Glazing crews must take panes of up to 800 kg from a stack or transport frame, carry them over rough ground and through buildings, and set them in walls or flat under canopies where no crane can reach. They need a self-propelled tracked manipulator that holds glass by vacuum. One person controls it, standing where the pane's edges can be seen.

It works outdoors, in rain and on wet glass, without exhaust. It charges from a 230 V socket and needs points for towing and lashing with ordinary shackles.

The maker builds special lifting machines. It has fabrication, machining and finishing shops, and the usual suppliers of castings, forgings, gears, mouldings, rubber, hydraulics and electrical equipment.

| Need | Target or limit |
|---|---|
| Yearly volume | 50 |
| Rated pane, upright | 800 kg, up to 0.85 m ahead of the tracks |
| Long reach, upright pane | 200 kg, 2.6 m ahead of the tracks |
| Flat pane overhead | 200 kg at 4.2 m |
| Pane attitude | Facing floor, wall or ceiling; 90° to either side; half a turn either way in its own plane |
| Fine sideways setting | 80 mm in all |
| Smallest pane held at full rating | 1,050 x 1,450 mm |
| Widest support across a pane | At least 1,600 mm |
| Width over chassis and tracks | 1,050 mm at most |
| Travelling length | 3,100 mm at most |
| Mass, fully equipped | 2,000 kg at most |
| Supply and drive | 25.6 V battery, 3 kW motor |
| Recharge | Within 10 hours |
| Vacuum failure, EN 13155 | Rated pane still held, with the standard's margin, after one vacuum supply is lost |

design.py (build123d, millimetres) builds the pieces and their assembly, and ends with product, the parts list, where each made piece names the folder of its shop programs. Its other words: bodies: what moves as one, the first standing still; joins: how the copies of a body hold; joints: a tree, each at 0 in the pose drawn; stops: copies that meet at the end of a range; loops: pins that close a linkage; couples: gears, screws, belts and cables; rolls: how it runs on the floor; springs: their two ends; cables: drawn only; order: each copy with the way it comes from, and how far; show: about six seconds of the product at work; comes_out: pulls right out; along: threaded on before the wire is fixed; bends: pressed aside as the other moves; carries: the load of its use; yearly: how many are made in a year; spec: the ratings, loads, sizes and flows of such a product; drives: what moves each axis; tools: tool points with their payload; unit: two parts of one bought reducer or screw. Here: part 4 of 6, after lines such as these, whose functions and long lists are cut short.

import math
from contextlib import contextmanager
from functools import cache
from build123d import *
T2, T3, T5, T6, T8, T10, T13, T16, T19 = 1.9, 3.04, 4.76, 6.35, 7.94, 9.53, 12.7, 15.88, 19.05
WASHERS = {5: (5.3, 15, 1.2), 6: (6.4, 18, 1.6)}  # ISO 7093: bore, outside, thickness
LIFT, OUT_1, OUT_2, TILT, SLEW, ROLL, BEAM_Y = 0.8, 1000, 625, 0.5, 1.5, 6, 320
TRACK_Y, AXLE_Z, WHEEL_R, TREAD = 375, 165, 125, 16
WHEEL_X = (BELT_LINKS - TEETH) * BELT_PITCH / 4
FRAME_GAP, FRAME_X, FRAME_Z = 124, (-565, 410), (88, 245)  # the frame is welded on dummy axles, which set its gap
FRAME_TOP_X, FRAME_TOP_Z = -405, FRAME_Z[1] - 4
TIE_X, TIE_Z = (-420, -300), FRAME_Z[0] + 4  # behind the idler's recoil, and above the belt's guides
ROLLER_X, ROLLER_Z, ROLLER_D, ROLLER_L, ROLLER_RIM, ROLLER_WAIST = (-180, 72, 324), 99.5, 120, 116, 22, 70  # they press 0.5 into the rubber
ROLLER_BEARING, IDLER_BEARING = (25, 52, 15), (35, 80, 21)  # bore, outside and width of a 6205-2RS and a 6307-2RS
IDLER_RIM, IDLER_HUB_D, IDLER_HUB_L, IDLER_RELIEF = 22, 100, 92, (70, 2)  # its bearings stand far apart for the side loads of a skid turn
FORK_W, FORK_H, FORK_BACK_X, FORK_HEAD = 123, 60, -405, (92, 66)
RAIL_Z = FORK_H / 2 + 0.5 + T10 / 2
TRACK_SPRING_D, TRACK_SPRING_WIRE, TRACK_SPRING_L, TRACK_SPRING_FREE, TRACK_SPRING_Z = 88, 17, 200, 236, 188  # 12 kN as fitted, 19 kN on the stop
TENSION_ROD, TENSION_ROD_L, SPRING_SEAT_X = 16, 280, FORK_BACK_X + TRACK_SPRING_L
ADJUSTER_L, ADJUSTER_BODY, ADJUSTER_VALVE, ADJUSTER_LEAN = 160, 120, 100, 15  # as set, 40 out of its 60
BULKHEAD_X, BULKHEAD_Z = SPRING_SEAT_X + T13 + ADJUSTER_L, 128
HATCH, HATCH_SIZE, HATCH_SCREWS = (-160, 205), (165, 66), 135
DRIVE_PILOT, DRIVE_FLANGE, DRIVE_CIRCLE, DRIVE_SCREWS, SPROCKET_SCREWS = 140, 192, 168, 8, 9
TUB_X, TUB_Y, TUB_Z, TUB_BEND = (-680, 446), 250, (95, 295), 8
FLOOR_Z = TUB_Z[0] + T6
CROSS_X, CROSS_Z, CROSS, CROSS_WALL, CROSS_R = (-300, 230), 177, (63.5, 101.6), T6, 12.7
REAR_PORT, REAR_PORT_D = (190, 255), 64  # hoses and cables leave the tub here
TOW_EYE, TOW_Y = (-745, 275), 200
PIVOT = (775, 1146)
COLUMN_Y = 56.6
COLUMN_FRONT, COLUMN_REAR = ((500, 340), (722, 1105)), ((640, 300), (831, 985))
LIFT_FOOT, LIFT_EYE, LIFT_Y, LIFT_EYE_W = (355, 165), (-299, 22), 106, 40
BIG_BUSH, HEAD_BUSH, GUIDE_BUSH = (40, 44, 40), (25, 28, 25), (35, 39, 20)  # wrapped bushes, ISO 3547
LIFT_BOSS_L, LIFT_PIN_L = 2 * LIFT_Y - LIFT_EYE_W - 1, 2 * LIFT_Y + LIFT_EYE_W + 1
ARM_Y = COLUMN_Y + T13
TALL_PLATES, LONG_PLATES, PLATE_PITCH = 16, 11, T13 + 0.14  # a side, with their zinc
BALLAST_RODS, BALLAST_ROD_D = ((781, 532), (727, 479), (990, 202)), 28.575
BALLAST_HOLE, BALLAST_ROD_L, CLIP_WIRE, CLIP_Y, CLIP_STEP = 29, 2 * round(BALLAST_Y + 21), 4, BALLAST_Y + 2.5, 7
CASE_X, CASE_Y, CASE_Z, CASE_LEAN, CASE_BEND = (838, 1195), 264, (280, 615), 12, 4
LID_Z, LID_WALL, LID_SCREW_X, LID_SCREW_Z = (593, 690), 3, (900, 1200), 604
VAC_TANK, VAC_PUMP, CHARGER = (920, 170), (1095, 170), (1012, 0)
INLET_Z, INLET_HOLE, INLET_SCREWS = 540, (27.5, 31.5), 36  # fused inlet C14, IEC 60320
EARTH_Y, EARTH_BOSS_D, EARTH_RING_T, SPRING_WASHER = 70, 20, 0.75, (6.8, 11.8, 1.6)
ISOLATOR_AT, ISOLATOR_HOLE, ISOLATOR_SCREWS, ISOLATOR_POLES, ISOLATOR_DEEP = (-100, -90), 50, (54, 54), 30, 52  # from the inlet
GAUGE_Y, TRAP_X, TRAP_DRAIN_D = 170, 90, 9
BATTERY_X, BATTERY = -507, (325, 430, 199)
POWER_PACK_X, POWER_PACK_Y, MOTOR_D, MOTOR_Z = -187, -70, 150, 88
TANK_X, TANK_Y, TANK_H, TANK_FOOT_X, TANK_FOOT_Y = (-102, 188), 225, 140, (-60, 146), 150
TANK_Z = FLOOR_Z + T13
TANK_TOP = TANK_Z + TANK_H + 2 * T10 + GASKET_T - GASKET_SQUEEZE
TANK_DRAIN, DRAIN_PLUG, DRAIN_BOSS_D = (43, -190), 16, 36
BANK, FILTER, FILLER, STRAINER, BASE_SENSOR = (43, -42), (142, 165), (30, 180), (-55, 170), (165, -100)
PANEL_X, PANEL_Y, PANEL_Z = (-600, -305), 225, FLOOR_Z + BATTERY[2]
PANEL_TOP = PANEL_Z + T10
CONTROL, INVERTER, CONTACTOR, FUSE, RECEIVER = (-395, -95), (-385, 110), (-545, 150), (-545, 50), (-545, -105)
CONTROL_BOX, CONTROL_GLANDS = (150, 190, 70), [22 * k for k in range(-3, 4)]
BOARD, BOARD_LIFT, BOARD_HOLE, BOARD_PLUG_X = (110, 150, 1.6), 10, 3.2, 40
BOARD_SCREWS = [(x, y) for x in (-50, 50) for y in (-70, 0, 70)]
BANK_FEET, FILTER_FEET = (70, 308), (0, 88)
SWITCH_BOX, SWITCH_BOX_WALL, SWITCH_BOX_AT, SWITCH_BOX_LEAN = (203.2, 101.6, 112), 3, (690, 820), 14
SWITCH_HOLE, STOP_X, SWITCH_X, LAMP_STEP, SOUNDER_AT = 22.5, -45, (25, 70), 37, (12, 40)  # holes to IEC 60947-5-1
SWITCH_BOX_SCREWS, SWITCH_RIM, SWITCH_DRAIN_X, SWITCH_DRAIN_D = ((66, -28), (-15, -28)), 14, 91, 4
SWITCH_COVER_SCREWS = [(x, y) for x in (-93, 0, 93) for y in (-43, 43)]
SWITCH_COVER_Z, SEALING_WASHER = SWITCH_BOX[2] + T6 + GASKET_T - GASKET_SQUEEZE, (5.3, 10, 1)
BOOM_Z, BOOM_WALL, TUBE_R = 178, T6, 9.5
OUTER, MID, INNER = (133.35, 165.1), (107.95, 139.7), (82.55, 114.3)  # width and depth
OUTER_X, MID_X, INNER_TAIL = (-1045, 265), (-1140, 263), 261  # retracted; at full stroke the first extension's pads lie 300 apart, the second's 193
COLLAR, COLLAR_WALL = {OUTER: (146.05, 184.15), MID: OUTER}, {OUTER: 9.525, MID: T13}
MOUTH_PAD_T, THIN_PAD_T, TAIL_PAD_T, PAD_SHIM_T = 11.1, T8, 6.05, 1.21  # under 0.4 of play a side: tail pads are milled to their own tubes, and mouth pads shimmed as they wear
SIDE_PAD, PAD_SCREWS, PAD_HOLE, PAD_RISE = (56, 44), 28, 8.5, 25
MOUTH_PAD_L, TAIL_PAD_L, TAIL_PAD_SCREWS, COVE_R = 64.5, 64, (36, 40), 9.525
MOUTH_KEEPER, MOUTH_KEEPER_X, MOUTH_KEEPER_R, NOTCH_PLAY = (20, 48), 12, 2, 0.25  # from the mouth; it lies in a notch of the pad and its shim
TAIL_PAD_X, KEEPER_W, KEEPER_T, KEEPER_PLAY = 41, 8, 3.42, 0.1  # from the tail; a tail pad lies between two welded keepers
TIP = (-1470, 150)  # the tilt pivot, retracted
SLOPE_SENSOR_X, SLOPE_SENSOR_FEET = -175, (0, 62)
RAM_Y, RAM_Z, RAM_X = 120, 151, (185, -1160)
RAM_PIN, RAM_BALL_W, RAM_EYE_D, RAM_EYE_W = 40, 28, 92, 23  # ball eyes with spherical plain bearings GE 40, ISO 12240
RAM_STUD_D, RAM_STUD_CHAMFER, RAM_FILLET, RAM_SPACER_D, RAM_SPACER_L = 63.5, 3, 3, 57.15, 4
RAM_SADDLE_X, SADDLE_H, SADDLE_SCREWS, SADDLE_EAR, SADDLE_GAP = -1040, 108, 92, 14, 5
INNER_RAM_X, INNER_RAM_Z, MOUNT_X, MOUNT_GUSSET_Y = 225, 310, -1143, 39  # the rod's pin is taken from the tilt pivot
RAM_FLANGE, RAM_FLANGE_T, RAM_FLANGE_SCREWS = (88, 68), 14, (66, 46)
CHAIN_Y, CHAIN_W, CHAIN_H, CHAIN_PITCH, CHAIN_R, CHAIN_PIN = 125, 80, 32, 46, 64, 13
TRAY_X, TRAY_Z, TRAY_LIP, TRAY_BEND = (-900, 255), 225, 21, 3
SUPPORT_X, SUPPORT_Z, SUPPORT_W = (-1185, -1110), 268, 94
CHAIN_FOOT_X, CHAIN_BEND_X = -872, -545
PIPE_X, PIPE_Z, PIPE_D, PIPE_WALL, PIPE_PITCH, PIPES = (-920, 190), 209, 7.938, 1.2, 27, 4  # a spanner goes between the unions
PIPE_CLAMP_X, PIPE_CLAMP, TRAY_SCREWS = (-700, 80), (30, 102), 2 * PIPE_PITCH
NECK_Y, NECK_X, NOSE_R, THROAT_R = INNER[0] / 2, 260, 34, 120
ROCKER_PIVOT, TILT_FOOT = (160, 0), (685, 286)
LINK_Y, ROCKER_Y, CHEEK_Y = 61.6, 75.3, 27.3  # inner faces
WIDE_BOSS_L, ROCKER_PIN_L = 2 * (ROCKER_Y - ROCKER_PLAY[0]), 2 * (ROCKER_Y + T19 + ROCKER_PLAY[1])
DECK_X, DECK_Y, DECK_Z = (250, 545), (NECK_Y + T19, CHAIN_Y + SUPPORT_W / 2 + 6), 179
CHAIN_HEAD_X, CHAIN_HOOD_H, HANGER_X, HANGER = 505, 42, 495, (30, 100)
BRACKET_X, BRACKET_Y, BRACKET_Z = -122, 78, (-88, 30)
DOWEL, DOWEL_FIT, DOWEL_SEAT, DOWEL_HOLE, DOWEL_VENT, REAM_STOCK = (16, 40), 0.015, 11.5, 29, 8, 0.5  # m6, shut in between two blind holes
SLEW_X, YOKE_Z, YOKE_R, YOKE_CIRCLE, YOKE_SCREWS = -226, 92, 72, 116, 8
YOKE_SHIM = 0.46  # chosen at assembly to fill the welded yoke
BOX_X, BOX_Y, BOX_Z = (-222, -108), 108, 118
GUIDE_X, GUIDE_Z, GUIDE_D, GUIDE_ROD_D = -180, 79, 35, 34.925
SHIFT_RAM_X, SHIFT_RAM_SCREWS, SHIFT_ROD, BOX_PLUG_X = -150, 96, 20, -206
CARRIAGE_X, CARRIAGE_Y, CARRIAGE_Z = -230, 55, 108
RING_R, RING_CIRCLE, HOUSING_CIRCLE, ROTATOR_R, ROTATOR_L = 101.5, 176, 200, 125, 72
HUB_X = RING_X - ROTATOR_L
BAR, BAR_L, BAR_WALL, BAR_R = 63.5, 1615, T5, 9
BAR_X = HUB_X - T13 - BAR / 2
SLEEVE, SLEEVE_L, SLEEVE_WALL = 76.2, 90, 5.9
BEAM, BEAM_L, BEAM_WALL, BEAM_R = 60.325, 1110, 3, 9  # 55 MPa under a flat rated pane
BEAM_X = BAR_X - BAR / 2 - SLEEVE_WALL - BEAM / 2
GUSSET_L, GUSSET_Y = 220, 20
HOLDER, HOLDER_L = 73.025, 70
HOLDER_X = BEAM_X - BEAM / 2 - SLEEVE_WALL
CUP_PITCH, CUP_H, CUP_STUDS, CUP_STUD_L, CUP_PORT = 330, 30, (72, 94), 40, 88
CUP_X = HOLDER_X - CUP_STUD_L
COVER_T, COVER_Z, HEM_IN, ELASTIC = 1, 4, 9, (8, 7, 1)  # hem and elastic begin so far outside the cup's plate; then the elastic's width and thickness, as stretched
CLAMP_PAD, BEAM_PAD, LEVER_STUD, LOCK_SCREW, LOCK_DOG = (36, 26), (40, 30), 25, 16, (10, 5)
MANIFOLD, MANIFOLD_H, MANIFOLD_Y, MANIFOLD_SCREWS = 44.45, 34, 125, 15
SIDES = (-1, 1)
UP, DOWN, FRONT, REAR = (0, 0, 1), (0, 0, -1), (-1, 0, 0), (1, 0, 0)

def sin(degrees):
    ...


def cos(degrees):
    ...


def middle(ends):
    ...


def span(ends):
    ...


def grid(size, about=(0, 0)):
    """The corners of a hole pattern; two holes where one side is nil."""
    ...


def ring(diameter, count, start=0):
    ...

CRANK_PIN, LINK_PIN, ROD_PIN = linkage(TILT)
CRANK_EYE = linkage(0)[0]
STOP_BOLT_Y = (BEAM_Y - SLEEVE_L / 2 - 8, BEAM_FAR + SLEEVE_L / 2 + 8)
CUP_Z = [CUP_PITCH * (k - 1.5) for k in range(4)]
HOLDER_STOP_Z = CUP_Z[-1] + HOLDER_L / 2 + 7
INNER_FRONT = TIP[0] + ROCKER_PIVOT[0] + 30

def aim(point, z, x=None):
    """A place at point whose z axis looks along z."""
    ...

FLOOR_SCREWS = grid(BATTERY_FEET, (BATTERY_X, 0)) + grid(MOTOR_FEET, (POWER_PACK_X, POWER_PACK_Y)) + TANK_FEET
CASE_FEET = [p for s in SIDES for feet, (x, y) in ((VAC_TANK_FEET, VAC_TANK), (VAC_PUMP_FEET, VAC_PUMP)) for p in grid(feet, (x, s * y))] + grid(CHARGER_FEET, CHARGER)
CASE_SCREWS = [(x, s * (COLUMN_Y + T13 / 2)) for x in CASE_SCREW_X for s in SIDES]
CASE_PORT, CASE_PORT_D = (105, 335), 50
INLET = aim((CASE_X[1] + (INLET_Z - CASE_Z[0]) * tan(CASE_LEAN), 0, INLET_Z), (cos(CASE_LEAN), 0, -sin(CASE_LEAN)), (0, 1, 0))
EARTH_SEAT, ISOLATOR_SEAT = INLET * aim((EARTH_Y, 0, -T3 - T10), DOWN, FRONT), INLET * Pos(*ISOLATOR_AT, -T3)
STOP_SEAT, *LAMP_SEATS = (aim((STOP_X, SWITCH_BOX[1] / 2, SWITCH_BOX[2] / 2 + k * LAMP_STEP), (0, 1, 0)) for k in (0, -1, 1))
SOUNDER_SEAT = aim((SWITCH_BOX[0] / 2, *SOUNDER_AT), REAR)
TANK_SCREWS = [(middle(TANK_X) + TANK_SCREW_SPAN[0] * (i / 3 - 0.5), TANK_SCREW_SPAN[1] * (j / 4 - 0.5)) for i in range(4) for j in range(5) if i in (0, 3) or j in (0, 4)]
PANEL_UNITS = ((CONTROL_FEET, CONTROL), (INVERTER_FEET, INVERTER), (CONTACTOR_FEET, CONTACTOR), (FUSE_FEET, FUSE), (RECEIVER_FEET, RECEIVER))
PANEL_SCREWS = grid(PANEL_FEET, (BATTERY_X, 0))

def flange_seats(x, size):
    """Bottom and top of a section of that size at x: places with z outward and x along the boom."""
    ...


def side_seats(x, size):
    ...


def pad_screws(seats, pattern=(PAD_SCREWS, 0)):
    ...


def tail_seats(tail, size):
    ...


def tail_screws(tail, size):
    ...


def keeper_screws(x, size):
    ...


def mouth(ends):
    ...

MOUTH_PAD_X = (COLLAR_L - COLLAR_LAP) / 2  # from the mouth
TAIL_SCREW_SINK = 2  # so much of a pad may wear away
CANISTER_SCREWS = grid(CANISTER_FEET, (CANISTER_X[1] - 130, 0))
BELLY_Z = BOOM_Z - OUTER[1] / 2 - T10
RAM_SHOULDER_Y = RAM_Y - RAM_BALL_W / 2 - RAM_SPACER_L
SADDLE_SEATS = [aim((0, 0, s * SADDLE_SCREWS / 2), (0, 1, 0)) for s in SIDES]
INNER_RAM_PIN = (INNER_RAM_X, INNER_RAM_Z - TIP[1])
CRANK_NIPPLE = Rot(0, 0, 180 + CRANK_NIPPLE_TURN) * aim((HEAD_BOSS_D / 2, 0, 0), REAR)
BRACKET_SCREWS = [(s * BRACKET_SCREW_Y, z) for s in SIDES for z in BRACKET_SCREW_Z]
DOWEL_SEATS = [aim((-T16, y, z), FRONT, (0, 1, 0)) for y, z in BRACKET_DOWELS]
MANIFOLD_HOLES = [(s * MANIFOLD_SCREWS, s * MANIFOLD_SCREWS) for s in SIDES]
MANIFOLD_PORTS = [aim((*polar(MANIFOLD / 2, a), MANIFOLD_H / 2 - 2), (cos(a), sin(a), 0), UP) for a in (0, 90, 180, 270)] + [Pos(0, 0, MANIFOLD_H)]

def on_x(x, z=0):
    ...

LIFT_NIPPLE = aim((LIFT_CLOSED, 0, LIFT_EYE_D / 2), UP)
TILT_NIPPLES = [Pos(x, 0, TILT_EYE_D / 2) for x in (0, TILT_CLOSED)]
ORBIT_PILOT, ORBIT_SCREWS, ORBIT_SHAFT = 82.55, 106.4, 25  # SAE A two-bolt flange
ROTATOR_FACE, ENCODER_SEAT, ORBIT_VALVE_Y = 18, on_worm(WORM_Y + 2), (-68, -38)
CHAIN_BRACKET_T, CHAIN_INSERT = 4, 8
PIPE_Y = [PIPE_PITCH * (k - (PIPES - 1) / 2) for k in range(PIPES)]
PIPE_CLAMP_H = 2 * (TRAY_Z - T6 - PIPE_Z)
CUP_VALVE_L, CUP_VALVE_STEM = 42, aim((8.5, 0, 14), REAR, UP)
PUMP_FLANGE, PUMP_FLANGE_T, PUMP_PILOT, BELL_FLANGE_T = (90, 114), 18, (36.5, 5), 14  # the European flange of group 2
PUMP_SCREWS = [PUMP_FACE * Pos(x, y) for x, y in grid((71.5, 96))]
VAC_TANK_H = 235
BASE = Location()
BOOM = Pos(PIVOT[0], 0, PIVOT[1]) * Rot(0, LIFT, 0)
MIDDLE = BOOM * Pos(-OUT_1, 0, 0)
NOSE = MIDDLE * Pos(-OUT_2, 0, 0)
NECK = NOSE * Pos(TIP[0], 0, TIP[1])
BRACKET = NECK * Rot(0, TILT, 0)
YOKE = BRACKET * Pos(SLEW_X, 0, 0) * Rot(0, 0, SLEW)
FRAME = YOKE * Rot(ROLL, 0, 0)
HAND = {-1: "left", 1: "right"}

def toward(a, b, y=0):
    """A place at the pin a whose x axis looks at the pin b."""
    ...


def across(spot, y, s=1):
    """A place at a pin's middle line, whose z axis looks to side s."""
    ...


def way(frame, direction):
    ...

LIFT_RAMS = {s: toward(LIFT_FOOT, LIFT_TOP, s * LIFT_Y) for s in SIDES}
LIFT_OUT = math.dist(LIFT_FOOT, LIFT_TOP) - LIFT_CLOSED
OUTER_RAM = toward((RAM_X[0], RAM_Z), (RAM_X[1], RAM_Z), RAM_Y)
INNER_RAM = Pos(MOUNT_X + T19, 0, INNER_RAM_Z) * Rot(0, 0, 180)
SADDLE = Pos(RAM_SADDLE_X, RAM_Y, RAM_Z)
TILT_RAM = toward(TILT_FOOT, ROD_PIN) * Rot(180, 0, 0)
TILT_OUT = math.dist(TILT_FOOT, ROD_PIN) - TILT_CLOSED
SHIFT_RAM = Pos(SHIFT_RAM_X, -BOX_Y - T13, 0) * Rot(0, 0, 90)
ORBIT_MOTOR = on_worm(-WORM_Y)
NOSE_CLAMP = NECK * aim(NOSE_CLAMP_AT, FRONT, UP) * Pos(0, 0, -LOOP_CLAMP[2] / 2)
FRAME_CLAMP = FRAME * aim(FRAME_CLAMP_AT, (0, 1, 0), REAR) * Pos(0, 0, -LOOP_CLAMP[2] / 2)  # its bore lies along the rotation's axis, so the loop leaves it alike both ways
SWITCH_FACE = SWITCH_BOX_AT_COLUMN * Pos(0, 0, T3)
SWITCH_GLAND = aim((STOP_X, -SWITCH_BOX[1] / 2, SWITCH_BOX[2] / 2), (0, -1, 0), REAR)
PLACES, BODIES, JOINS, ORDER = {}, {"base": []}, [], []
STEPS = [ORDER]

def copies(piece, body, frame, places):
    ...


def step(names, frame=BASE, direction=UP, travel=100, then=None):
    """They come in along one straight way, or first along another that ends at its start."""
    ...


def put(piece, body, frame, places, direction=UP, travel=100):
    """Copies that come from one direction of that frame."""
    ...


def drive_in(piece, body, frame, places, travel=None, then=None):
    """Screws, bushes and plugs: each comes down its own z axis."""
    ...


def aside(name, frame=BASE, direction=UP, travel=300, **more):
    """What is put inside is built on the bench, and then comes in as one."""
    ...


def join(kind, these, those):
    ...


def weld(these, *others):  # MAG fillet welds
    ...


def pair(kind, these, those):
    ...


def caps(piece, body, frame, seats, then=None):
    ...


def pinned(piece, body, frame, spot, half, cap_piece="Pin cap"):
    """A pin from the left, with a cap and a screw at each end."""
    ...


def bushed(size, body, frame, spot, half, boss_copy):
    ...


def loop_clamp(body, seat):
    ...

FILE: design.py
def chassis():
    with aside("chassis"):
        tub = put("Tub", "base", BASE, Pos())
        with aside("column", travel=300):
            left = put("Column side", "base", BASE, Pos(0, T13 / 2 - COLUMN_Y, 0))
            webs = put("Column web", "base", BASE, [toward(*COLUMN_FRONT) * Pos(8, 0, -12), toward(*COLUMN_REAR) * Pos(0, 0, 12)], (0, 1, 0))
            diaphragm = put("Column diaphragm", "base", BASE, Pos(TUB_X[1], 0, FLOOR_Z), (0, 1, 0))
            sides = left + put("Column side", "base", BASE, Pos(0, COLUMN_Y - T13 / 2, 0), (0, 1, 0))
            head = put("Pivot boss", "base", BASE, across(PIVOT, 0), (0, 1, 0), 120)
            foot = put("Lift trunnion", "base", BASE, across(LIFT_FOOT, 0), (0, 1, 0), 200)
            weld(sides, webs, diaphragm, head, foot)
            for s, side in zip(SIDES, sides):
                weld([side], put("Ballast arm", "base", BASE, Pos(0, s * (ARM_Y - T13 / 2), 0), (0, s, 0)))
        beams = put("Cross beam", "base", BASE, [Pos(x, 0, CROSS_Z) for x in CROSS_X], (0, 1, 0), 620)
        weld(sides, beams[1:])
        front = put("Front plate", "base", BASE, Pos(TUB_X[0], 0, 0), FRONT)
        weld(front, put("Tow eye", "base", BASE, [Pos(0, s * TOW_Y, 0) for s in SIDES], FRONT))
        weld(tub, beams, sides, front)
        rears = [put("Rear plate", "base", BASE, Pos(TUB_X[1] + T6 / 2, 0, 0) * Rot(0, 0, 90 - 90 * s), (0, s, 0), 220)[0] for s in SIDES]
        weld(rears, tub)
        pair("weld", rears, sides)
        for s in SIDES:
            track = Pos(0, s * TRACK_Y, 0)
            with aside(f"{HAND[s]} track frame", BASE, (0, s, 0)):
                plates = []
                for piece, k in (("Track inner plate", -s), ("Track outer plate", s)):
                    with aside(f"{HAND[s]} {piece.lower()}", BASE, (0, s, 0)):
                        plate = put(piece, "base", track, Pos(0, k * (FRAME_GAP + T8) / 2, 0))
                        weld(plate, put("Idler rail", "base", track, [Pos(0, k * FRAME_GAP / 2, AXLE_Z + j * RAIL_Z) * Rot(90 - 90 * k, 0, 0) for j in SIDES], (0, -k, 0), 30))
                    plates += plate
                    if k == -s:
                        top = put("Track top", "base", track, Pos(FRAME_TOP_X, 0, FRAME_TOP_Z), (0, s, 0), 150)
                        bulkhead = put("Bulkhead", "base", track, Pos(BULKHEAD_X, 0, 0), (0, s, 0), 150)
                        tie = put("Track tie", "base", track, Pos(middle(TIE_X), 0, TIE_Z), (0, s, 0), 150)
                weld(plates, top, bulkhead, tie)
            weld(plates[:1], beams)
            weld(put("Drive doubler", "base", track, Pos(0, -s * (FRAME_GAP / 2 + T8 + T13 / 2), 0), REAR, 420), plates[:1], beams[1:])
    bushed(BIG_BUSH, "base", BASE, PIVOT, COLUMN_Y, head)
    pair("snap", drive_in("Tub grommet", "base", BASE, [aim((TUB_X[1] + T6, s * REAR_PORT[0], REAR_PORT[1]), REAR) for s in SIDES], 14), rears)


def track_unit(s):
    hand, fork, track, out = HAND[s], f"{HAND[s]} fork", Pos(0, s * TRACK_Y, 0), (0, s, 0)
    put("Track adjuster", "base", track, aim((BULKHEAD_X, 0, TRACK_SPRING_Z), FRONT, (0, s * cos(ADJUSTER_LEAN), sin(ADJUSTER_LEAN))), DOWN, 150)
    drive_in("Hex bolt M12x30", "base", track, on_x(BULKHEAD_X + T13, TRACK_SPRING_Z))
    with aside(f"{hand} idler", track, FRONT, 450):
        with aside(fork):
            back = put("Fork back", fork, track, Pos(FORK_BACK_X, 0, AXLE_Z))
            for k in SIDES:
                weld(back, put("Fork cheek", fork, track, Pos(0, k * (FORK_W - T10) / 2, AXLE_Z), (0, k, 0), 30))
            weld(back, put("Stop tube", fork, track, on_x(FORK_BACK_X, TRACK_SPRING_Z), REAR, 30))
        drive_in("Tension rod", fork, track, on_x(FORK_BACK_X - T16 + TENSION_ROD_L, TRACK_SPRING_Z), TRACK_SPRING_L)
        drive_in("Track spring", "base", track, on_x(FORK_BACK_X, TRACK_SPRING_Z), TENSION_ROD_L)
        drive_in("Spring seat", "base", track, on_x(SPRING_SEAT_X, TRACK_SPRING_Z), 70)
        drive_in("Lock nut M16", fork, track, on_x(SPRING_SEAT_X + T13, TRACK_SPRING_Z), 60)
        with aside(f"{hand} idler wheel", track, FRONT, 200):
            inners = wheel("Idler", f"{hand} idler", fork, track, (-WHEEL_X, AXLE_Z), "Idler bearing", IDLER_HUB_L / 2 - IDLER_BEARING[2])
        for k in SIDES:
            put("Idler spacer", fork, track, across((-WHEEL_X, AXLE_Z), k * IDLER_HUB_L / 2, k), FRONT, 170)
        join("press", put("Idler axle", fork, track, across((-WHEEL_X, AXLE_Z), 0), out, 130), inners)
    for k, x in enumerate(ROLLER_X, 1):
        with aside(f"{hand} roller {k}", track, DOWN, 100):
            inners = wheel("Roller", f"{hand} roller {k}", "base", track, (x, ROLLER_Z), "Bearing", ROLLER_L / 2 - ROLLER_BEARING[2])
            join("press", put("Roller axle", "base", track, across((x, ROLLER_Z), 0), (0, 1, 0), 130), inners)
            drive_in("Roller spacer", "base", track, [across((x, ROLLER_Z), j * ROLLER_L / 2, j) for j in SIDES], 10)
    drive_in("Hex bolt M12x25", "base", track, [across((x, ROLLER_Z), j * (FRAME_GAP / 2 + T8), j) for x in ROLLER_X for j in SIDES])
    hatch = across(HATCH, s * (FRAME_GAP / 2 + T8), s)
    drive_in("Track hatch", "base", track, hatch, 30)
    drive_in("Hex bolt M8x12", "base", track, [hatch * Pos(x, y, T3) for x, y in grid((HATCH_SCREWS, 0))])
    hub = track * across((WHEEL_X, AXLE_Z), 0, s)
    step(copies("Hub drive case", "base", hub, Pos()) + copies("Hub drive hub", f"{hand} sprocket", hub, Pos()), hub, UP, 260)
    drive_in("Cap screw M10x35", "base", hub, [aim((x, y, -FRAME_GAP / 2 - T8 - T13), DOWN) for x, y in ring(DRIVE_CIRCLE, DRIVE_SCREWS, 22.5)], 130)
    drive_in("Sprocket", f"{hand} sprocket", hub, Pos(), 100)
    drive_in("Cap screw M10x35", f"{hand} sprocket", hub, [Pos(x, y, T19 / 2) for x, y in ring(DRIVE_CIRCLE, SPROCKET_SCREWS)])
    STEPS[-1].append({"put": copies("Track belt", "base", track, Pos(0, 0, AXLE_Z)), "in_place": "wound"})  # it is endless, and is levered on with the idler drawn back


def wheel(piece, body, carrier, track, spot, bearing, shoulder):
    """A roller or idler with a bearing in each end; gives the two inner rings."""
    rim, inners = put(piece, body, track, across(spot, 0)), []
    for s in SIDES:
        seat = across(spot, s * shoulder, s)
        outer, inner = copies(f"{bearing} outer ring", body, track, seat), copies(f"{bearing} inner ring", carrier, track, seat)
        step(outer + inner, track, (0, s, 0), 30)
        join("press", outer, rim)
        inners += inner
    return inners


def from_below(piece, spots, z):
    drive_in(piece, "base", BASE, [aim((x, y, z), DOWN) for x, y in spots])


def machinery():
    put("Battery", "base", BASE, Pos(BATTERY_X, 0, FLOOR_Z), UP, 260)
    pack = Pos(POWER_PACK_X, POWER_PACK_Y, FLOOR_Z)
    with aside("power pack"):
        put("Pump motor", "base", BASE, pack)
        put("Gear pump", "base", BASE, pack, (0, 1, 0), 50)
        drive_in("Cap screw M8x30", "base", BASE, [pack * place * Pos(0, 0, PUMP_FLANGE_T) for place in PUMP_SCREWS])
    with aside("oil tank"):
        shell = put("Tank shell", "base", BASE, Pos())
        ends = [put("Tank end", "base", BASE, Pos(0, s * (TANK_Y - T3 / 2), 0), (0, s, 0))[0] for s in SIDES]
        rim = put("Tank rim", "base", BASE, Pos(0, 0, TANK_Z + TANK_H))
        weld(shell, ends, rim, put("Tank foot", "base", BASE, [Pos(x, 0, FLOOR_Z) for x in TANK_FOOT_X], DOWN), put("Drain boss", "base", BASE, Pos(*TANK_DRAIN, TANK_Z), DOWN))
        weld(rim, ends)
    from_below("Hex bolt M8x16", FLOOR_SCREWS, TUB_Z[0])
    drive_in("Drain plug", "base", BASE, aim((*TANK_DRAIN, TANK_Z - T10), DOWN), 30)
    put("Tank gasket", "base", BASE, Pos(0, 0, TANK_Z + TANK_H + T10))
    put("Tank lid", "base", BASE, Pos(0, 0, TANK_TOP))
    drive_in("Cap screw M6x20", "base", BASE, [Pos(x, y, TANK_TOP) for x, y in TANK_SCREWS], 100)
    for piece, spot, travel in (("Valve bank", BANK, 100), ("Return filter", FILTER, 130), ("Oil filler", FILLER, 20), ("Suction pipe", STRAINER, 150), ("Slope sensor", BASE_SENSOR, 100)):
        put(piece, "base", BASE, Pos(*spot, TANK_TOP), UP, travel)
    drive_in("Cap screw M8x16", "base", BASE, [Pos(x, y, TANK_TOP + 5) for x, y in grid(BANK_FEET, BANK) + grid(FILTER_FEET, FILTER)])  # with thread sealant
    drive_in("Cap screw M5x12", "base", BASE, [Pos(x, y, TANK_TOP + 5) for x, y in grid(SLOPE_SENSOR_FEET, BASE_SENSOR)])  # with thread sealant
    put("Electrics panel", "base", BASE, Pos(0, 0, PANEL_Z))
    drive_in("Cap screw M6x20", "base", BASE, [Pos(x, y, PANEL_TOP) for x, y in PANEL_SCREWS])
    for piece, (_, spot) in zip(("Control box", "Motor controller", "Contactor", "Main fuse", "Radio receiver"), PANEL_UNITS):
        put(piece, "base", BASE, Pos(*spot, PANEL_TOP))
    drive_in("Cap screw M5x12", "base", BASE, [Pos(x, y, PANEL_TOP + 5) for feet, spot in PANEL_UNITS for x, y in grid(feet, spot)], 100)
    box = Pos(*CONTROL, PANEL_TOP)
    put("Control board", "base", box, Pos(0, 0, 3 + BOARD_LIFT))
    drive_in("Cap screw M3x8", "base", box, [Pos(x, y, 3 + BOARD_LIFT + BOARD[2]) for x, y in BOARD_SCREWS])
    put("Control box lid", "base", box, Pos(0, 0, CONTROL_BOX[2] - 10))
    drive_in("Cap screw M4x20", "base", box, [Pos(x, y, CONTROL_BOX[2]) for x, y in grid((CONTROL_BOX[0] - 16, CONTROL_BOX[1] - 16))])


def cover_screws(d, length, seats):
    """Large washers spread their load on the plastic."""
    drive_in(f"Washer M{d}", "base", BASE, seats, 5)
    drive_in(f"Button screw M{d}x{length}", "base", BASE, [seat * Pos(0, 0, WASHERS[d][2]) for seat in seats])


def rear_case():
    floor = CASE_Z[0] + T3
    with aside("rear case", travel=450):
        case = put("Rear case", "base", BASE, Pos())
        for s in SIDES:
            wall = put("Case side", "base", BASE, Pos(0, s * (CASE_Y - T3 / 2), 0), (0, s, 0))
            weld(wall, case, put("Nut pad", "base", BASE, [across((x, LID_SCREW_Z), s * (CASE_Y - T3), s) for x in LID_SCREW_X], (0, -s, 0), 20))
        weld(case, drive_in("Earth boss", "base", EARTH_SEAT, Pos(), 20))
        drive_in("Mains inlet", "base", INLET, Pos(), 30)
        drive_in("Cap screw M3x10", "base", INLET, [Pos(x, y, 3) for x, y in grid((INLET_SCREWS, 0))])
        drive_in("Nut M3", "base", INLET, [aim((x, y, -T3), DOWN, (0, 1, 0)) for x, y in grid((INLET_SCREWS, 0))], 25)
        drive_in("Earth terminal", "base", EARTH_SEAT, Pos(), 15)
        drive_in("Spring washer M6", "base", EARTH_SEAT, Pos(0, 0, EARTH_RING_T), 15)
        drive_in("Cap screw M6x10", "base", EARTH_SEAT, Pos(0, 0, EARTH_RING_T + SPRING_WASHER[2]))
        put("Battery isolator", "base", ISOLATOR_SEAT, Pos(), DOWN, 30)
        drive_in("Cap screw M5x12", "base", INLET, [Pos(x, y, 0) for x, y in grid(ISOLATOR_SCREWS, ISOLATOR_AT)])
        drive_in("Vacuum gauge", "base", INLET, [Pos(s * GAUGE_Y, 0, 0) for s in SIDES], 35)
        put("Switch nut", "base", INLET, [Pos(s * GAUGE_Y, 0, -T3 - 6) for s in SIDES], DOWN, 30)
        join("snap", drive_in("Case grommet", "base", BASE, [aim((CASE_X[0] + T3, s * CASE_PORT[0], CASE_PORT[1]), REAR) for s in SIDES], 10), case)
        put("Charger", "base", BASE, Pos(*CHARGER, floor), UP, 350)
        put("Vacuum pump", "base", BASE, [Pos(VAC_PUMP[0], s * VAC_PUMP[1], floor) for s in SIDES], UP, 350)
        put("Vacuum tank", "base", BASE, [Pos(VAC_TANK[0], s * VAC_TANK[1], floor) for s in SIDES], UP, 350)
        for s in SIDES:
            tank_top = Pos(VAC_TANK[0], s * VAC_TANK[1], floor + VAC_TANK_H) * Rot(0, 0, -s * 90)
            put("Vacuum valve", "base", tank_top, Pos())
            put("Water trap", "base", tank_top, Pos(), REAR, 20)
        from_below("Hex bolt M6x12", CASE_FEET, CASE_Z[0])
    drive_in("Cap screw M6x16", "base", BASE, [Pos(x, y, floor) for x, y in CASE_SCREWS])
    put("Case lid", "base", BASE, Pos())
    cover_screws(5, 16, [across((x, LID_SCREW_Z), s * (CASE_Y + LID_WALL + 0.69), s) for x in LID_SCREW_X for s in SIDES])


def switch_box():
    with aside("switch box", SWITCH_FACE, UP, 60):
        back = put("Switch box back", "base", SWITCH_FACE, Pos(0, 0, -T3))
        weld(put("Switch box", "base", SWITCH_FACE, Pos()), back, put("Switch box rim", "base", SWITCH_FACE, Pos(0, 0, SWITCH_BOX[2])))
        for piece, seat in (("Stop button", STOP_SEAT), *(("Vacuum lamp", seat) for seat in LAMP_SEATS), ("Sounder", SOUNDER_SEAT)):
            drive_in(piece, "base", SWITCH_FACE, seat, 50)
            put("Switch nut", "base", SWITCH_FACE * seat, Pos(0, 0, -SWITCH_BOX_WALL - 6), DOWN, 46)
        drive_in("Cable gland", "base", SWITCH_FACE, SWITCH_GLAND, 12)
        gland = SWITCH_FACE * SWITCH_GLAND
        step(copies("Gland nut", "base", gland, Pos(0, 0, -SWITCH_BOX_WALL - 8)), gland, DOWN, 20, [100 * v for v in way(SWITCH_FACE, UP)])
    drive_in("Cap screw M6x16", "base", SWITCH_FACE, [Pos(x, y, 0) for x, y in SWITCH_BOX_SCREWS], 130)  # with sealant under their heads
    put("Switch box gasket", "base", SWITCH_FACE, Pos(0, 0, SWITCH_BOX[2] + T6), UP, 20)
    cover = SWITCH_FACE * Pos(0, 0, SWITCH_COVER_Z)
    with aside("switch cover", cover, UP, 60):
        put("Switch box cover", "base", cover, Pos())
        for piece, x in zip(("Key switch", "Start button"), SWITCH_X):
            drive_in(piece, "base", cover, Pos(x, 6, T3), 50)
        put("Switch nut", "base", cover, [Pos(x, 6, -6) for x in SWITCH_X], DOWN, 46)
    drive_in("Sealing washer", "base", cover, [Pos(x, y, T3) for x, y in SWITCH_COVER_SCREWS], 5)
    drive_in("Button screw M5x12", "base", cover, [Pos(x, y, T3 + SEALING_WASHER[2]) for x, y in SWITCH_COVER_SCREWS])


def pad_keepers(section, body, frame, tail, size):
    keepers = []
    for piece, pad, seats in zip((f"{section} pad keeper", "Side pad keeper"), (TAIL_PAD_L, SIDE_PAD[0]), tail_seats(tail, size)):
        keepers += drive_in(piece, body, frame, [seat * Pos(s * ((pad + KEEPER_W) / 2 + KEEPER_PLAY), 0, 0) for seat in seats for s in SIDES], 20)
    return keepers


def tail_pads(piece, body, frame, tail, size):
    for name, seats in zip((piece, "Side tail pad"), tail_seats(tail, size)):
        drive_in(name, body, frame, seats, 20)
    drive_in("Sunk screw M4x10", body, frame, [seat * Pos(0, 0, TAIL_PAD_T - TAIL_SCREW_SINK) for seat in tail_screws(tail, size)])


def mouth_pads(section, body, frame, ends, size):
    x, inside_of = mouth(ends) + MOUTH_PAD_X, [v - 2 * COLLAR_WALL[size] for v in COLLAR[size]]
    side_pad, side_t, side_bolt = ("Thin side pad", THIN_PAD_T, "M8x16") if size == OUTER else ("Side mouth pad", MOUTH_PAD_T, "M8x20")
    for flange_piece, flange_t, side_piece, t in ((f"{section} mouth pad", MOUTH_PAD_T, side_pad, side_t), (f"{section} pad shim", 0, "Side pad shim", 0)):
        for s, seat in zip(SIDES, flange_seats(x, inside_of)):
            step(copies(flange_piece, body, frame, seat * Pos(0, 0, -PAD_SHIM_T - flange_t)), frame, FRONT, 70, [0, 0, s * 200])
        put(side_piece, body, frame, [seat * Pos(0, 0, -PAD_SHIM_T - t) for seat in side_seats(x, inside_of)], FRONT, 70)
    keeper_x = mouth(ends) + MOUTH_KEEPER_X
    for s, seat in zip(SIDES, flange_seats(keeper_x, inside_of)):
        step(copies("Mouth pad keeper", body, frame, seat * Pos(0, 0, -T10)), frame, FRONT, 40, [0, 0, s * 200])
    drive_in("Hex bolt M8x20", body, frame, keeper_screws(keeper_x, COLLAR[size]))
    drive_in(f"Hex bolt {side_bolt}", body, frame, pad_screws(side_seats(x, COLLAR[size])))

def inner_section():
    tube = put("Inner tube", "inner", NOSE, Pos())
    weld(tube, put("Neck diaphragm", "inner", NOSE, Pos(TIP[0] + NECK_X, 0, BOOM_Z), FRONT))
    nose = put("Nose plate", "inner", NOSE, Pos(INNER_FRONT, 0, BOOM_Z), FRONT)
    plates = [put(piece, "inner", NECK, Pos(0, s * (NECK_Y + T19 / 2), 0), (0, s, 0))[0] for s, piece in zip(SIDES, ("Left gooseneck", "Gooseneck"))]
    rocker_boss = put("Wide boss", "inner", NECK, across(ROCKER_PIVOT, 0), (0, 1, 0), 150)
    weld(tube, nose, pad_keepers("Inner", "inner", NOSE, INNER_TAIL, INNER))
    weld(plates, tube, nose, rocker_boss)  # 6 mm legs all round each lap, at 70 MPa with the rated pane
    weld(plates[1:], put("Loop bracket", "inner", NOSE_CLAMP, Pos(), FRONT))
    for s, plate in zip(SIDES, plates):
        deck = put("Chain deck", "inner", NECK, Pos(0, 0, DECK_Z - T6 / 2) * Rot(90 - 90 * s, 0, 0), (0, s, 0))
        hanger = put("Deck hanger", "inner", NECK, Pos(HANGER_X, s * (DECK_Y[0] + T10 / 2), DECK_Z), (0, s, 0), 130)
        weld(deck + hanger, [plate])
        weld(deck, hanger, put("Chain hood", "inner", NECK, Pos(DECK_X[0] + 6, s * CHAIN_Y, DECK_Z + CHAIN_HOOD_H) * Rot(180, 0, 0)))
    bushed(HEAD_BUSH, "inner", NECK, ROCKER_PIVOT, WIDE_BOSS_L / 2, rocker_boss)
    tail_pads("Inner tail pad", "inner", NOSE, INNER_TAIL, INNER)


def middle_section():
    tube = put("Middle tube", "middle", MIDDLE, Pos())
    collar_copy = put("Middle collar", "middle", MIDDLE, Pos(mouth(MID_X), 0, 0), FRONT)
    bracket = put("Cylinder bracket", "middle", MIDDLE, Pos(MOUNT_X, 0, 0))
    gussets = put("Bracket gusset", "middle", MIDDLE, [Pos(0, s * MOUNT_GUSSET_Y, 0) for s in SIDES])
    weld(collar_copy, tube, bracket, gussets, put("Cylinder stud", "middle", MIDDLE, across((RAM_X[1], RAM_Z), OUTER[0] / 2), (0, 1, 0)))
    weld(bracket, gussets, put("Chain support", "middle", MIDDLE, [Pos(0, s * CHAIN_Y, SUPPORT_Z) for s in SIDES]))
    weld(tube, pad_keepers("Middle", "middle", MIDDLE, MID_X[1], MID))
    tail_pads("Middle tail pad", "middle", MIDDLE, MID_X[1], MID)


def outer_section():
    tube = put("Outer tube", "boom", BOOM, Pos())
    belly = put("Belly plate", "boom", BOOM, Pos(0, 0, BELLY_Z), DOWN)
    plates = [put("Cradle plate", "boom", BOOM, Pos(0, s * (OUTER[0] + T13) / 2, 0), (0, s, 0))[0] for s in SIDES]
    weld(plates, tube, belly, put("Lift trunnion", "boom", BOOM, across(LIFT_EYE, 0), (0, 1, 0), 215))
    collar_copy = put("Outer collar", "boom", BOOM, Pos(mouth(OUTER_X), 0, 0), FRONT)
    weld(tube, collar_copy, put("Tail plate", "boom", BOOM, Pos(OUTER_X[1], 0, 0), REAR))
    weld(collar_copy, put("Cylinder saddle", "boom", BOOM, SADDLE, (0, 1, 0)))
    doubler = put("Stud plate", "boom", BOOM, Pos(0, OUTER[0] / 2, 0), (0, 1, 0))
    weld(put("Cylinder stud", "boom", BOOM, across((RAM_X[0], RAM_Z), OUTER[0] / 2), (0, 1, 0)), doubler)
    weld(tube, doubler, put("Roof plate", "boom", BOOM, Pos(0, 0, BOOM_Z + OUTER[1] / 2)))
    for s in SIDES:
        tray = put("Chain tray", "boom", BOOM, Pos(TRAY_X[0], s * CHAIN_Y, TRAY_Z), (0, s, 0))
        weld(tray, tube, put("Nut plate", "boom", BOOM, [Pos(x, s * CHAIN_Y, TRAY_Z) for x in (CHAIN_FOOT_X, *PIPE_CLAMP_X)], (0, s, 0)))
    put("Canister", "boom", BOOM, Pos(), FRONT, 350)
    drive_in("Slope sensor", "boom", BOOM, aim((SLOPE_SENSOR_X, 0, BELLY_Z), DOWN, REAR), 130)
    drive_in("Cap screw M5x12", "boom", BOOM, [aim((x, y, BELLY_Z - 5), DOWN) for x, y in CANISTER_SCREWS + grid(SLOPE_SENSOR_FEET, (SLOPE_SENSOR_X, 0))])
    for s in SIDES:
        with aside(f"{HAND[s]} pipes", BOOM, (0, s, 0), 130):
            clamps = put("Pipe clamp", "boom", BOOM, [Pos(x, s * CHAIN_Y, PIPE_Z) for x in PIPE_CLAMP_X])
            pipes = put("Oil pipe", "boom", BOOM, [aim((PIPE_X[0], s * CHAIN_Y + y, PIPE_Z), REAR) for y in PIPE_Y], FRONT, span(PIPE_X))
            join("clamp", clamps, pipes)
            for x, k in zip(PIPE_X, SIDES):
                pair("crimp", drive_in("Pipe union", "boom", BOOM, [aim((x, s * CHAIN_Y + y, PIPE_Z), (k, 0, 0), UP) for y in PIPE_Y], 20), pipes)  # cutting rings, drawn tight by their nuts
        drive_in("Cap screw M5x25", "boom", BOOM, [aim((x, y, PIPE_Z - PIPE_CLAMP_H / 2), DOWN) for clamp in PIPE_CLAMP_X for x, y in grid((0, TRAY_SCREWS), (clamp, s * CHAIN_Y))])


def boom():
    with aside("boom", travel=400):
        with aside("outer section"):
            outer_section()
        with aside("extensions", BOOM, FRONT, 500):
            with aside("middle section"):
                middle_section()
            with aside("inner section", BOOM, FRONT, 1500):
                inner_section()
            mouth_pads("Middle", "middle", MIDDLE, MID_X, MID)
        mouth_pads("Outer", "boom", BOOM, OUTER_X, OUTER)
        studs = (("boom", BOOM, (RAM_X[0], RAM_Z)), ("middle", MIDDLE, (RAM_X[1], RAM_Z)))
        for body, frame, spot in studs:
            put("Cylinder spacer", body, frame, across(spot, RAM_SHOULDER_Y + RAM_SPACER_L, -1), (0, 1, 0), 40)
        standing = [copies(f"Outer cylinder {part}", "boom", BOOM, OUTER_RAM)[0] for part in ("barrel", "gland", "valve")]
        step(standing + copies("Outer cylinder rod", "middle", BOOM, OUTER_RAM * Pos(OUT_1, 0, 0)), BOOM, (0, 1, 0))
        weld(standing[:1], standing[2:])  # the cylinder's maker welds on the valve's seat and its pipe
        for body, frame, spot in studs:
            caps("Big cap", body, frame, [across(spot, RAM_Y + RAM_BALL_W / 2)])
        put("Saddle cap", "boom", BOOM, SADDLE, (0, 1, 0))
        drive_in("Cap screw M8x30", "boom", BOOM * SADDLE, [seat * Pos(0, 0, SADDLE_EAR) for seat in SADDLE_SEATS])
        step(copies("Inner cylinder barrel", "middle", MIDDLE, INNER_RAM) + copies("Inner cylinder rod", "inner", NOSE, INNER_RAM), BOOM, UP, 200)
        for s in SIDES:
            drive_in("Cap screw M10x30", "middle", MIDDLE * INNER_RAM, [aim((-RAM_FLANGE_T, y, z), FRONT) for y, z in grid(RAM_FLANGE_SCREWS) if s * y < 0], then=[0, s * 250, 0])
        pinned("Neck pin", "inner", NECK, INNER_RAM_PIN, NECK_Y + T19)
    pinned("Pivot pin", "boom", BOOM, (0, 0), OUTER[0] / 2 + T13, "Big cap")
    for s, ram in LIFT_RAMS.items():
        moving = [copies(piece, f"{HAND[s]} lift rod", ram, Pos(LIFT_OUT, 0, 0))[0] for piece in ("Lift rod", "Lift rod end")]
        STEPS[-1].append({"put": copies("Lift barrel", f"{HAND[s]} lift barrel", ram, Pos()) + moving, "path": [[0, s * 100, 0], [0, 0, 320], [0, s * 400, 0]]})
        drive_in("Grease nipple", f"{HAND[s]} lift rod", ram * Pos(LIFT_OUT, 0, 0), LIFT_NIPPLE, 10)
    for body, frame, spot in (("base", BASE, LIFT_FOOT), ("boom", BOOM, LIFT_EYE)):
        caps("Big cap", body, frame, [across(spot, s * LIFT_PIN_L / 2, s) for s in SIDES], [0, 0, 500] if body == "base" else None)
    for s in SIDES:
        side = Pos(0, s * CHAIN_Y, 0)
        foot = BOOM * side * Pos(CHAIN_FOOT_X, 0, TRAY_Z + T3)
        put("Chain bracket", "boom", foot, Pos())
        drive_in("Sunk screw M5x12", "boom", foot, [Pos(x, y, CHAIN_BRACKET_T) for x, y in grid((0, TRAY_SCREWS))], 40)
        STEPS[-1].append({"put": copies("Energy chain", "inner", BOOM, side) + copies("Chain pins", "inner", BOOM, side), "in_place": "wound"})  # it is laid in, and spans boom and nose
        drive_in("Cap screw M5x12", "inner", NECK * side, [aim((x, y, DECK_Z - T6), DOWN) for x, y in grid((0, TRAY_SCREWS), (CHAIN_HEAD_X, 0))])


def ballast():
    rods = put("Ballast rod", "base", BASE, [aim((x, 0, z), (0, 1, 0), (cos(a), 0, sin(a))) for (x, z), a in zip(BALLAST_RODS, (50, 125, -30))], (0, 1, 0), 520)
    for s in SIDES:
        for k in range(TALL_PLATES + LONG_PLATES):
            put("Tall ballast plate" if k < TALL_PLATES else "Long ballast plate", "base", BASE, Pos(0, s * (ARM_Y + T13 / 2 + k * PLATE_PITCH), 0), (0, s, 0), BALLAST_ROD_L / 2 - ARM_Y - k * PLATE_PITCH + 5)
    for rod_copy, place in zip(rods, PLACES["Ballast rod"]):
        join("snap", put("R-clip", "base", place, [Pos(0, 0, s * CLIP_Y) for s in SIDES], REAR, 55), [rod_copy])


def tilt_linkage():
    loop_clamp("inner", NOSE_CLAMP)
    with aside("tilt bracket", BRACKET, FRONT, 200):
        face = put("Bracket face", "bracket", BRACKET, Pos(BRACKET_X, 0, 0))
        cheeks = put("Bracket cheek", "bracket", BRACKET, [Pos(0, s * (CHEEK_Y + T13 / 2), 0) for s in SIDES], REAR)
        bosses = [put(piece, "bracket", BRACKET, across(spot, 0), (0, 1, 0), 110) for piece, spot in (("Tilt boss", (0, 0)), ("Crank boss", CRANK_EYE))]
        weld(cheeks, face, *bosses)
        bushed(HEAD_BUSH, "bracket", BRACKET, (0, 0), NECK_Y - 0.5, bosses[0])
        bushed(HEAD_BUSH, "bracket", BRACKET, CRANK_EYE, LINK_Y - 0.5, bosses[1])
        drive_in("Grease nipple", "bracket", BRACKET * across(CRANK_EYE, 0), CRANK_NIPPLE, 10)
        dowels = drive_in("Dowel", "bracket", BRACKET, [Pos(BRACKET_X + DOWEL_SEAT, 0, 0) * seat for seat in DOWEL_SEATS], 20)
        join("press", dowels[:1], face)
        step(copies("Rotary actuator case", "bracket", BRACKET, Pos(SLEW_X, 0, 0)) + copies("Rotary actuator shaft", "yoke", YOKE, Pos()), BRACKET, FRONT)
        # Class 10.9, drawn to 280 N m and 110 kN each: the bare faces hold 4.9 kN m by friction at 0.15, and a slewed 800 kg pane asks 4.82.
        drive_in("Cap screw M16x40", "bracket", BRACKET, [aim((BRACKET_X, y, z), REAR) for y, z in BRACKET_SCREWS])
    pinned("Neck pin", "inner", NECK, (0, 0), NECK_Y + T19)
    link = NECK * toward(LINK_PIN, CRANK_PIN)
    with aside("link", link, FRONT, 150):
        web = put("Link web", "link", link, Pos(45, 0, 0))
        plates = [put("Link plate", "link", link, Pos(0, s * (LINK_Y + T13 / 2), 0), (0, s, 0))[0] for s in SIDES]
        link_boss = put("Wide boss", "link", link, across((0, 0), 0), (0, 1, 0), 140)
        weld(plates, web, link_boss)
        bushed(HEAD_BUSH, "link", link, (0, 0), WIDE_BOSS_L / 2, link_boss)
    pinned("Crank pin", "link", NECK, CRANK_PIN, LINK_Y + T13)
    fixed = copies("Tilt barrel", "tilt barrel", NECK, TILT_RAM) + copies("Tilt valve", "tilt barrel", NECK, TILT_RAM)
    step(fixed + copies("Tilt rod", "tilt rod", NECK, TILT_RAM * Pos(TILT_OUT, 0, 0)), NECK, UP, 150)
    weld(fixed[:1], fixed[1:])  # the valve's pipes are screwed to bosses that the cylinder's maker welds on
    pinned("Neck pin", "inner", NECK, TILT_FOOT, NECK_Y + T19)
    for body, out, seat in zip(("tilt barrel", "tilt rod"), (0, TILT_OUT), TILT_NIPPLES):
        drive_in("Grease nipple", body, NECK * TILT_RAM * Pos(out, 0, 0), seat, 10)
    for s in SIDES:
        put("Rocker", "rocker", NECK, toward(ROCKER_PIVOT, ROD_PIN, s * (ROCKER_Y + T19 / 2)), (0, s, 0), 150)
    for spot in (ROCKER_PIVOT, LINK_PIN, ROD_PIN):
        pinned("Rocker pin", "rocker", NECK, spot, ROCKER_PIN_L / 2)


def head():
    with aside("shift box", YOKE, FRONT, 200):
        back = put("Box back", "yoke", YOKE, Pos(BOX_X[1], 0, 0))
        arms = put("Yoke arm", "yoke", YOKE, [Pos(0, 0, s * (YOKE_Z + YOKE_SHIM + T16 / 2)) for s in SIDES], REAR)
        ends = [put("Box end", "yoke", YOKE, Pos(0, s * (BOX_Y + T13 / 2), 0), (0, s, 0))[0] for s in SIDES]
        roofs = [put("Box roof", "yoke", YOKE, Pos(0, 0, s * (BOX_Z - 2 - T6 / 2)), (0, 0, s))[0] for s in SIDES]
        weld(back, arms, ends, roofs)
        weld(ends, roofs)
    put("Yoke shim", "yoke", YOKE, [Pos(0, 0, s * (YOKE_Z + YOKE_SHIM / 2)) for s in SIDES], (0, 1, 0), 150)
    drive_in("Cap screw M12x35", "yoke", YOKE, [aim((x, y, s * (YOKE_Z + YOKE_SHIM + T16)), (0, 0, s)) for s in SIDES for x, y in ring(YOKE_CIRCLE, YOKE_SCREWS)])  # class 10.9, 115 N m
    with aside("carriage", YOKE, FRONT, 150):
        plate = put("Carriage plate", "carriage", YOKE, Pos(CARRIAGE_X, 0, 0))
        webs = put("Carriage web", "carriage", YOKE, [Pos(0, s * (CARRIAGE_Y - T19 / 2), 0) for s in SIDES], REAR)
        weld(plate, webs)
        for s, web in zip(SIDES, webs):
            join("press", drive_in("Bush 35", "carriage", YOKE, [across((GUIDE_X, k * GUIDE_Z), s * (CARRIAGE_Y + 0.5 - GUIDE_BUSH[2]), s) for k in SIDES], 25), [web])
        unit = copies("Rotator ring", "carriage", YOKE, Pos()) + copies("Rotator housing", "frame", FRAME, Pos()) + copies("Rotator worm", "worm", FRAME, Pos())
        step(unit, YOKE, FRONT)
        drive_in("Sunk screw M12x35", "carriage", YOKE, [aim((CARRIAGE_X, y, z), REAR) for y, z in ring(RING_CIRCLE, 6, 30)])
        step(copies("Orbit motor case", "frame", FRAME, ORBIT_MOTOR) + copies("Orbit motor shaft", "worm", FRAME, ORBIT_MOTOR), FRAME, (0, -1, 0), 60)
        drive_in("Cap screw M12x30", "frame", FRAME * ORBIT_MOTOR, [aim((x, y, -14), DOWN) for x, y in grid((ORBIT_SCREWS, 0))])
        drive_in("Rotation encoder", "frame", FRAME, ENCODER_SEAT, 15)
    for s in SIDES:
        pinned("Guide rod", "yoke", YOKE, (GUIDE_X, s * GUIDE_Z), BOX_Y + T13)
    step(copies("Shift barrel", "yoke", YOKE, SHIFT_RAM) + copies("Shift rod", "carriage", YOKE, SHIFT_RAM), YOKE, (0, -1, 0))
    drive_in("Hex bolt M10x25", "yoke", YOKE * SHIFT_RAM, [aim((-14, y, z), FRONT, UP) for y, z in grid((0, SHIFT_RAM_SCREWS))])
    drive_in("Hex bolt M8x12", "yoke", YOKE, [across((BOX_PLUG_X, 0), s * (BOX_Y + T13), s) for s in SIDES])


def stop_bolts(y):
    drive_in("Hex bolt M10x80", "frame", FRAME, [Pos(BAR_X, s * y, BAR / 2) for s in SIDES])
    drive_in("Lock nut M10", "frame", FRAME, [aim((BAR_X, s * y, -BAR / 2), DOWN, REAR) for s in SIDES], 25)


def lever(piece, body, place, shoulder, turn):
    return drive_in(piece, body, place, aim((shoulder, 0, 0), REAR, (0, cos(turn), sin(turn))), 26)


LEVER_TURNS = {-1: (100, 95, 80, 100), 1: (185, 250, 170, 175)}


def cup_seat(s, z):
    return FRAME * aim((CUP_X, s * BEAM_Y, z), FRONT, (0, 0, -s))


def cup_cover(body, cup):
    """Its hem is stretched over the cup's lip."""
    cover, hem, elastic = (copies(piece, body, cup, Pos(0, 0, z)) for piece, z in (("Cup cover", 0), ("Cover hem", COVER_Z), ("Cover elastic", COVER_Z)))
    STEPS[-1] += [{"put": part, "in_place": "opened"} for part in (hem, elastic)]
    step(cover, cup, UP, 40)
    join("sew", cover + elastic, hem)


def cup_beam(s):
    body, beam = f"{HAND[s]} beam", FRAME * Pos(0, s * BEAM_Y, 0)
    ring_place = Pos(BAR_X - BAR / 2 - SLEEVE_WALL + SLEEVE / 2, 0, 0) * Rot(90, 0, 0)
    with aside(body, FRAME, (0, s, 0), 560):
        tube = put("Cup beam", body, beam, Pos(BEAM_X, 0, 0))
        slider = put("Beam sleeve", body, beam, ring_place, REAR)
        weld(put("Beam gusset", body, beam, [Pos(BEAM_X + BEAM / 2, k * GUSSET_Y, 0) for k in SIDES], REAR), tube, slider)
        weld(slider, tube, put("Beam pad", body, beam * ring_place, aim((SLEEVE / 2, 0, 0), REAR, (0, 1, 0)), REAR, 40))
        for k in (1, 2, 0, 3):
            z = CUP_Z[k]
            holder, cup = beam * Pos(HOLDER_X + HOLDER / 2, 0, z), cup_seat(s, z)
            with aside(f"{HAND[s]} cup {k + 1}", FRAME, (0, 0, math.copysign(1, z)), round(BEAM_L / 2 - abs(z) + 170)):
                sleeve_copy = put("Holder sleeve", body, holder, Pos())
                weld(sleeve_copy, put("Holder plate", body, cup, Pos(0, 0, -CUP_STUD_L), UP, 30), put("Clamp pad", body, holder, aim((HOLDER / 2, 0, 0), REAR, UP), REAR, 30))
                put("Cup spring", body, cup, Pos(0, 0, -CUP_STUD_L), UP, 50)
                plate, seal = copies("Cup plate", body, cup, Pos()), copies("Cup seal", body, cup, Pos())
                step(plate + seal, cup, UP, 40)
                join("glue", seal, plate)  # the pad's maker bonds the rubber to its plate
                drive_in("Cup stud", body, cup, [aim((x, y, -CUP_STUD_L), DOWN) for x, y in grid(CUP_STUDS)], 55)
                drive_in("Check elbow", body, cup, aim((0, CUP_PORT, 0), DOWN, (s * math.copysign(1, z), 0, 0)), 10)
                cup_cover(f"{HAND[s]} cover {k + 1}", cup)
            lever("Clamp lever", body, holder, SLEEVE_WALL - HOLDER / 2 + BEAM + LEVER_STUD, LEVER_TURNS[s][k])  # its tip presses the beam against the far wall
        drive_in("Cap screw M6x70", body, beam, [across((BEAM_X, k * HOLDER_STOP_Z), s * BEAM / 2, s) for k in SIDES])
        drive_in("Lock nut M6", body, beam, [across((BEAM_X, k * HOLDER_STOP_Z), -s * BEAM / 2, -s) for k in SIDES], 14)
        join("press", drive_in("Beam plug", body, beam, [aim((BEAM_X, 0, k * BEAM_L / 2), (0, 0, k), REAR) for k in SIDES], 16), tube)
    return lever("Beam lever", f"{HAND[s]} lock", beam * ring_place, SLEEVE_WALL - SLEEVE / 2 + BAR + LEVER_STUD, 0)  # its screw clamps the crossbar against the far wall, and its dog stands in an index hole


def manifold_seat(s):
    return aim((BAR_X - BAR / 2, s * MANIFOLD_Y, 0), FRONT, (0, 0, 1))


def cup_frame():
    with aside("crossbar", FRAME, FRONT, 60):
        bar = put("Crossbar", "frame", FRAME, Pos(BAR_X, 0, 0))
        weld(bar, put("Loop bracket", "frame", FRAME_CLAMP, Pos(), REAR), put("Hub plate", "frame", FRAME, Pos(HUB_X, 0, 0), REAR))
        loop_clamp("frame", FRAME_CLAMP)
    drive_in("Cap screw M12x25", "frame", FRAME, [aim((HUB_X - T13, y, z), FRONT) for y, z in ring(HOUSING_CIRCLE, 6, 30)])
    for s in SIDES:
        seat = FRAME * manifold_seat(s)
        with aside(f"{HAND[s]} manifold", seat, UP, 40):
            put("Manifold", "frame", seat, Pos())
            for port in MANIFOLD_PORTS[:4]:
                step(copies("Cup valve", "frame", seat, port) + copies("Cup valve handle", "frame", seat, port * CUP_VALVE_STEM), seat * port, UP, 10)
        drive_in("Cap screw M5x40", "frame", seat, [Pos(x, y, MANIFOLD_H) for x, y in MANIFOLD_HOLES])
        drive_in("Push-in elbow", "frame", seat, MANIFOLD_PORTS[4] * Rot(0, 0, 180), 10)
    stop_bolts(STOP_BOLT_Y[0])
    levers = {s: cup_beam(s)[0] for s in SIDES}
    stop_bolts(STOP_BOLT_Y[1])
    join("press", drive_in("Crossbar plug", "frame", FRAME, [aim((BAR_X, s * BAR_L / 2, 0), (0, s, 0), REAR) for s in SIDES], 16), bar)
    return levers
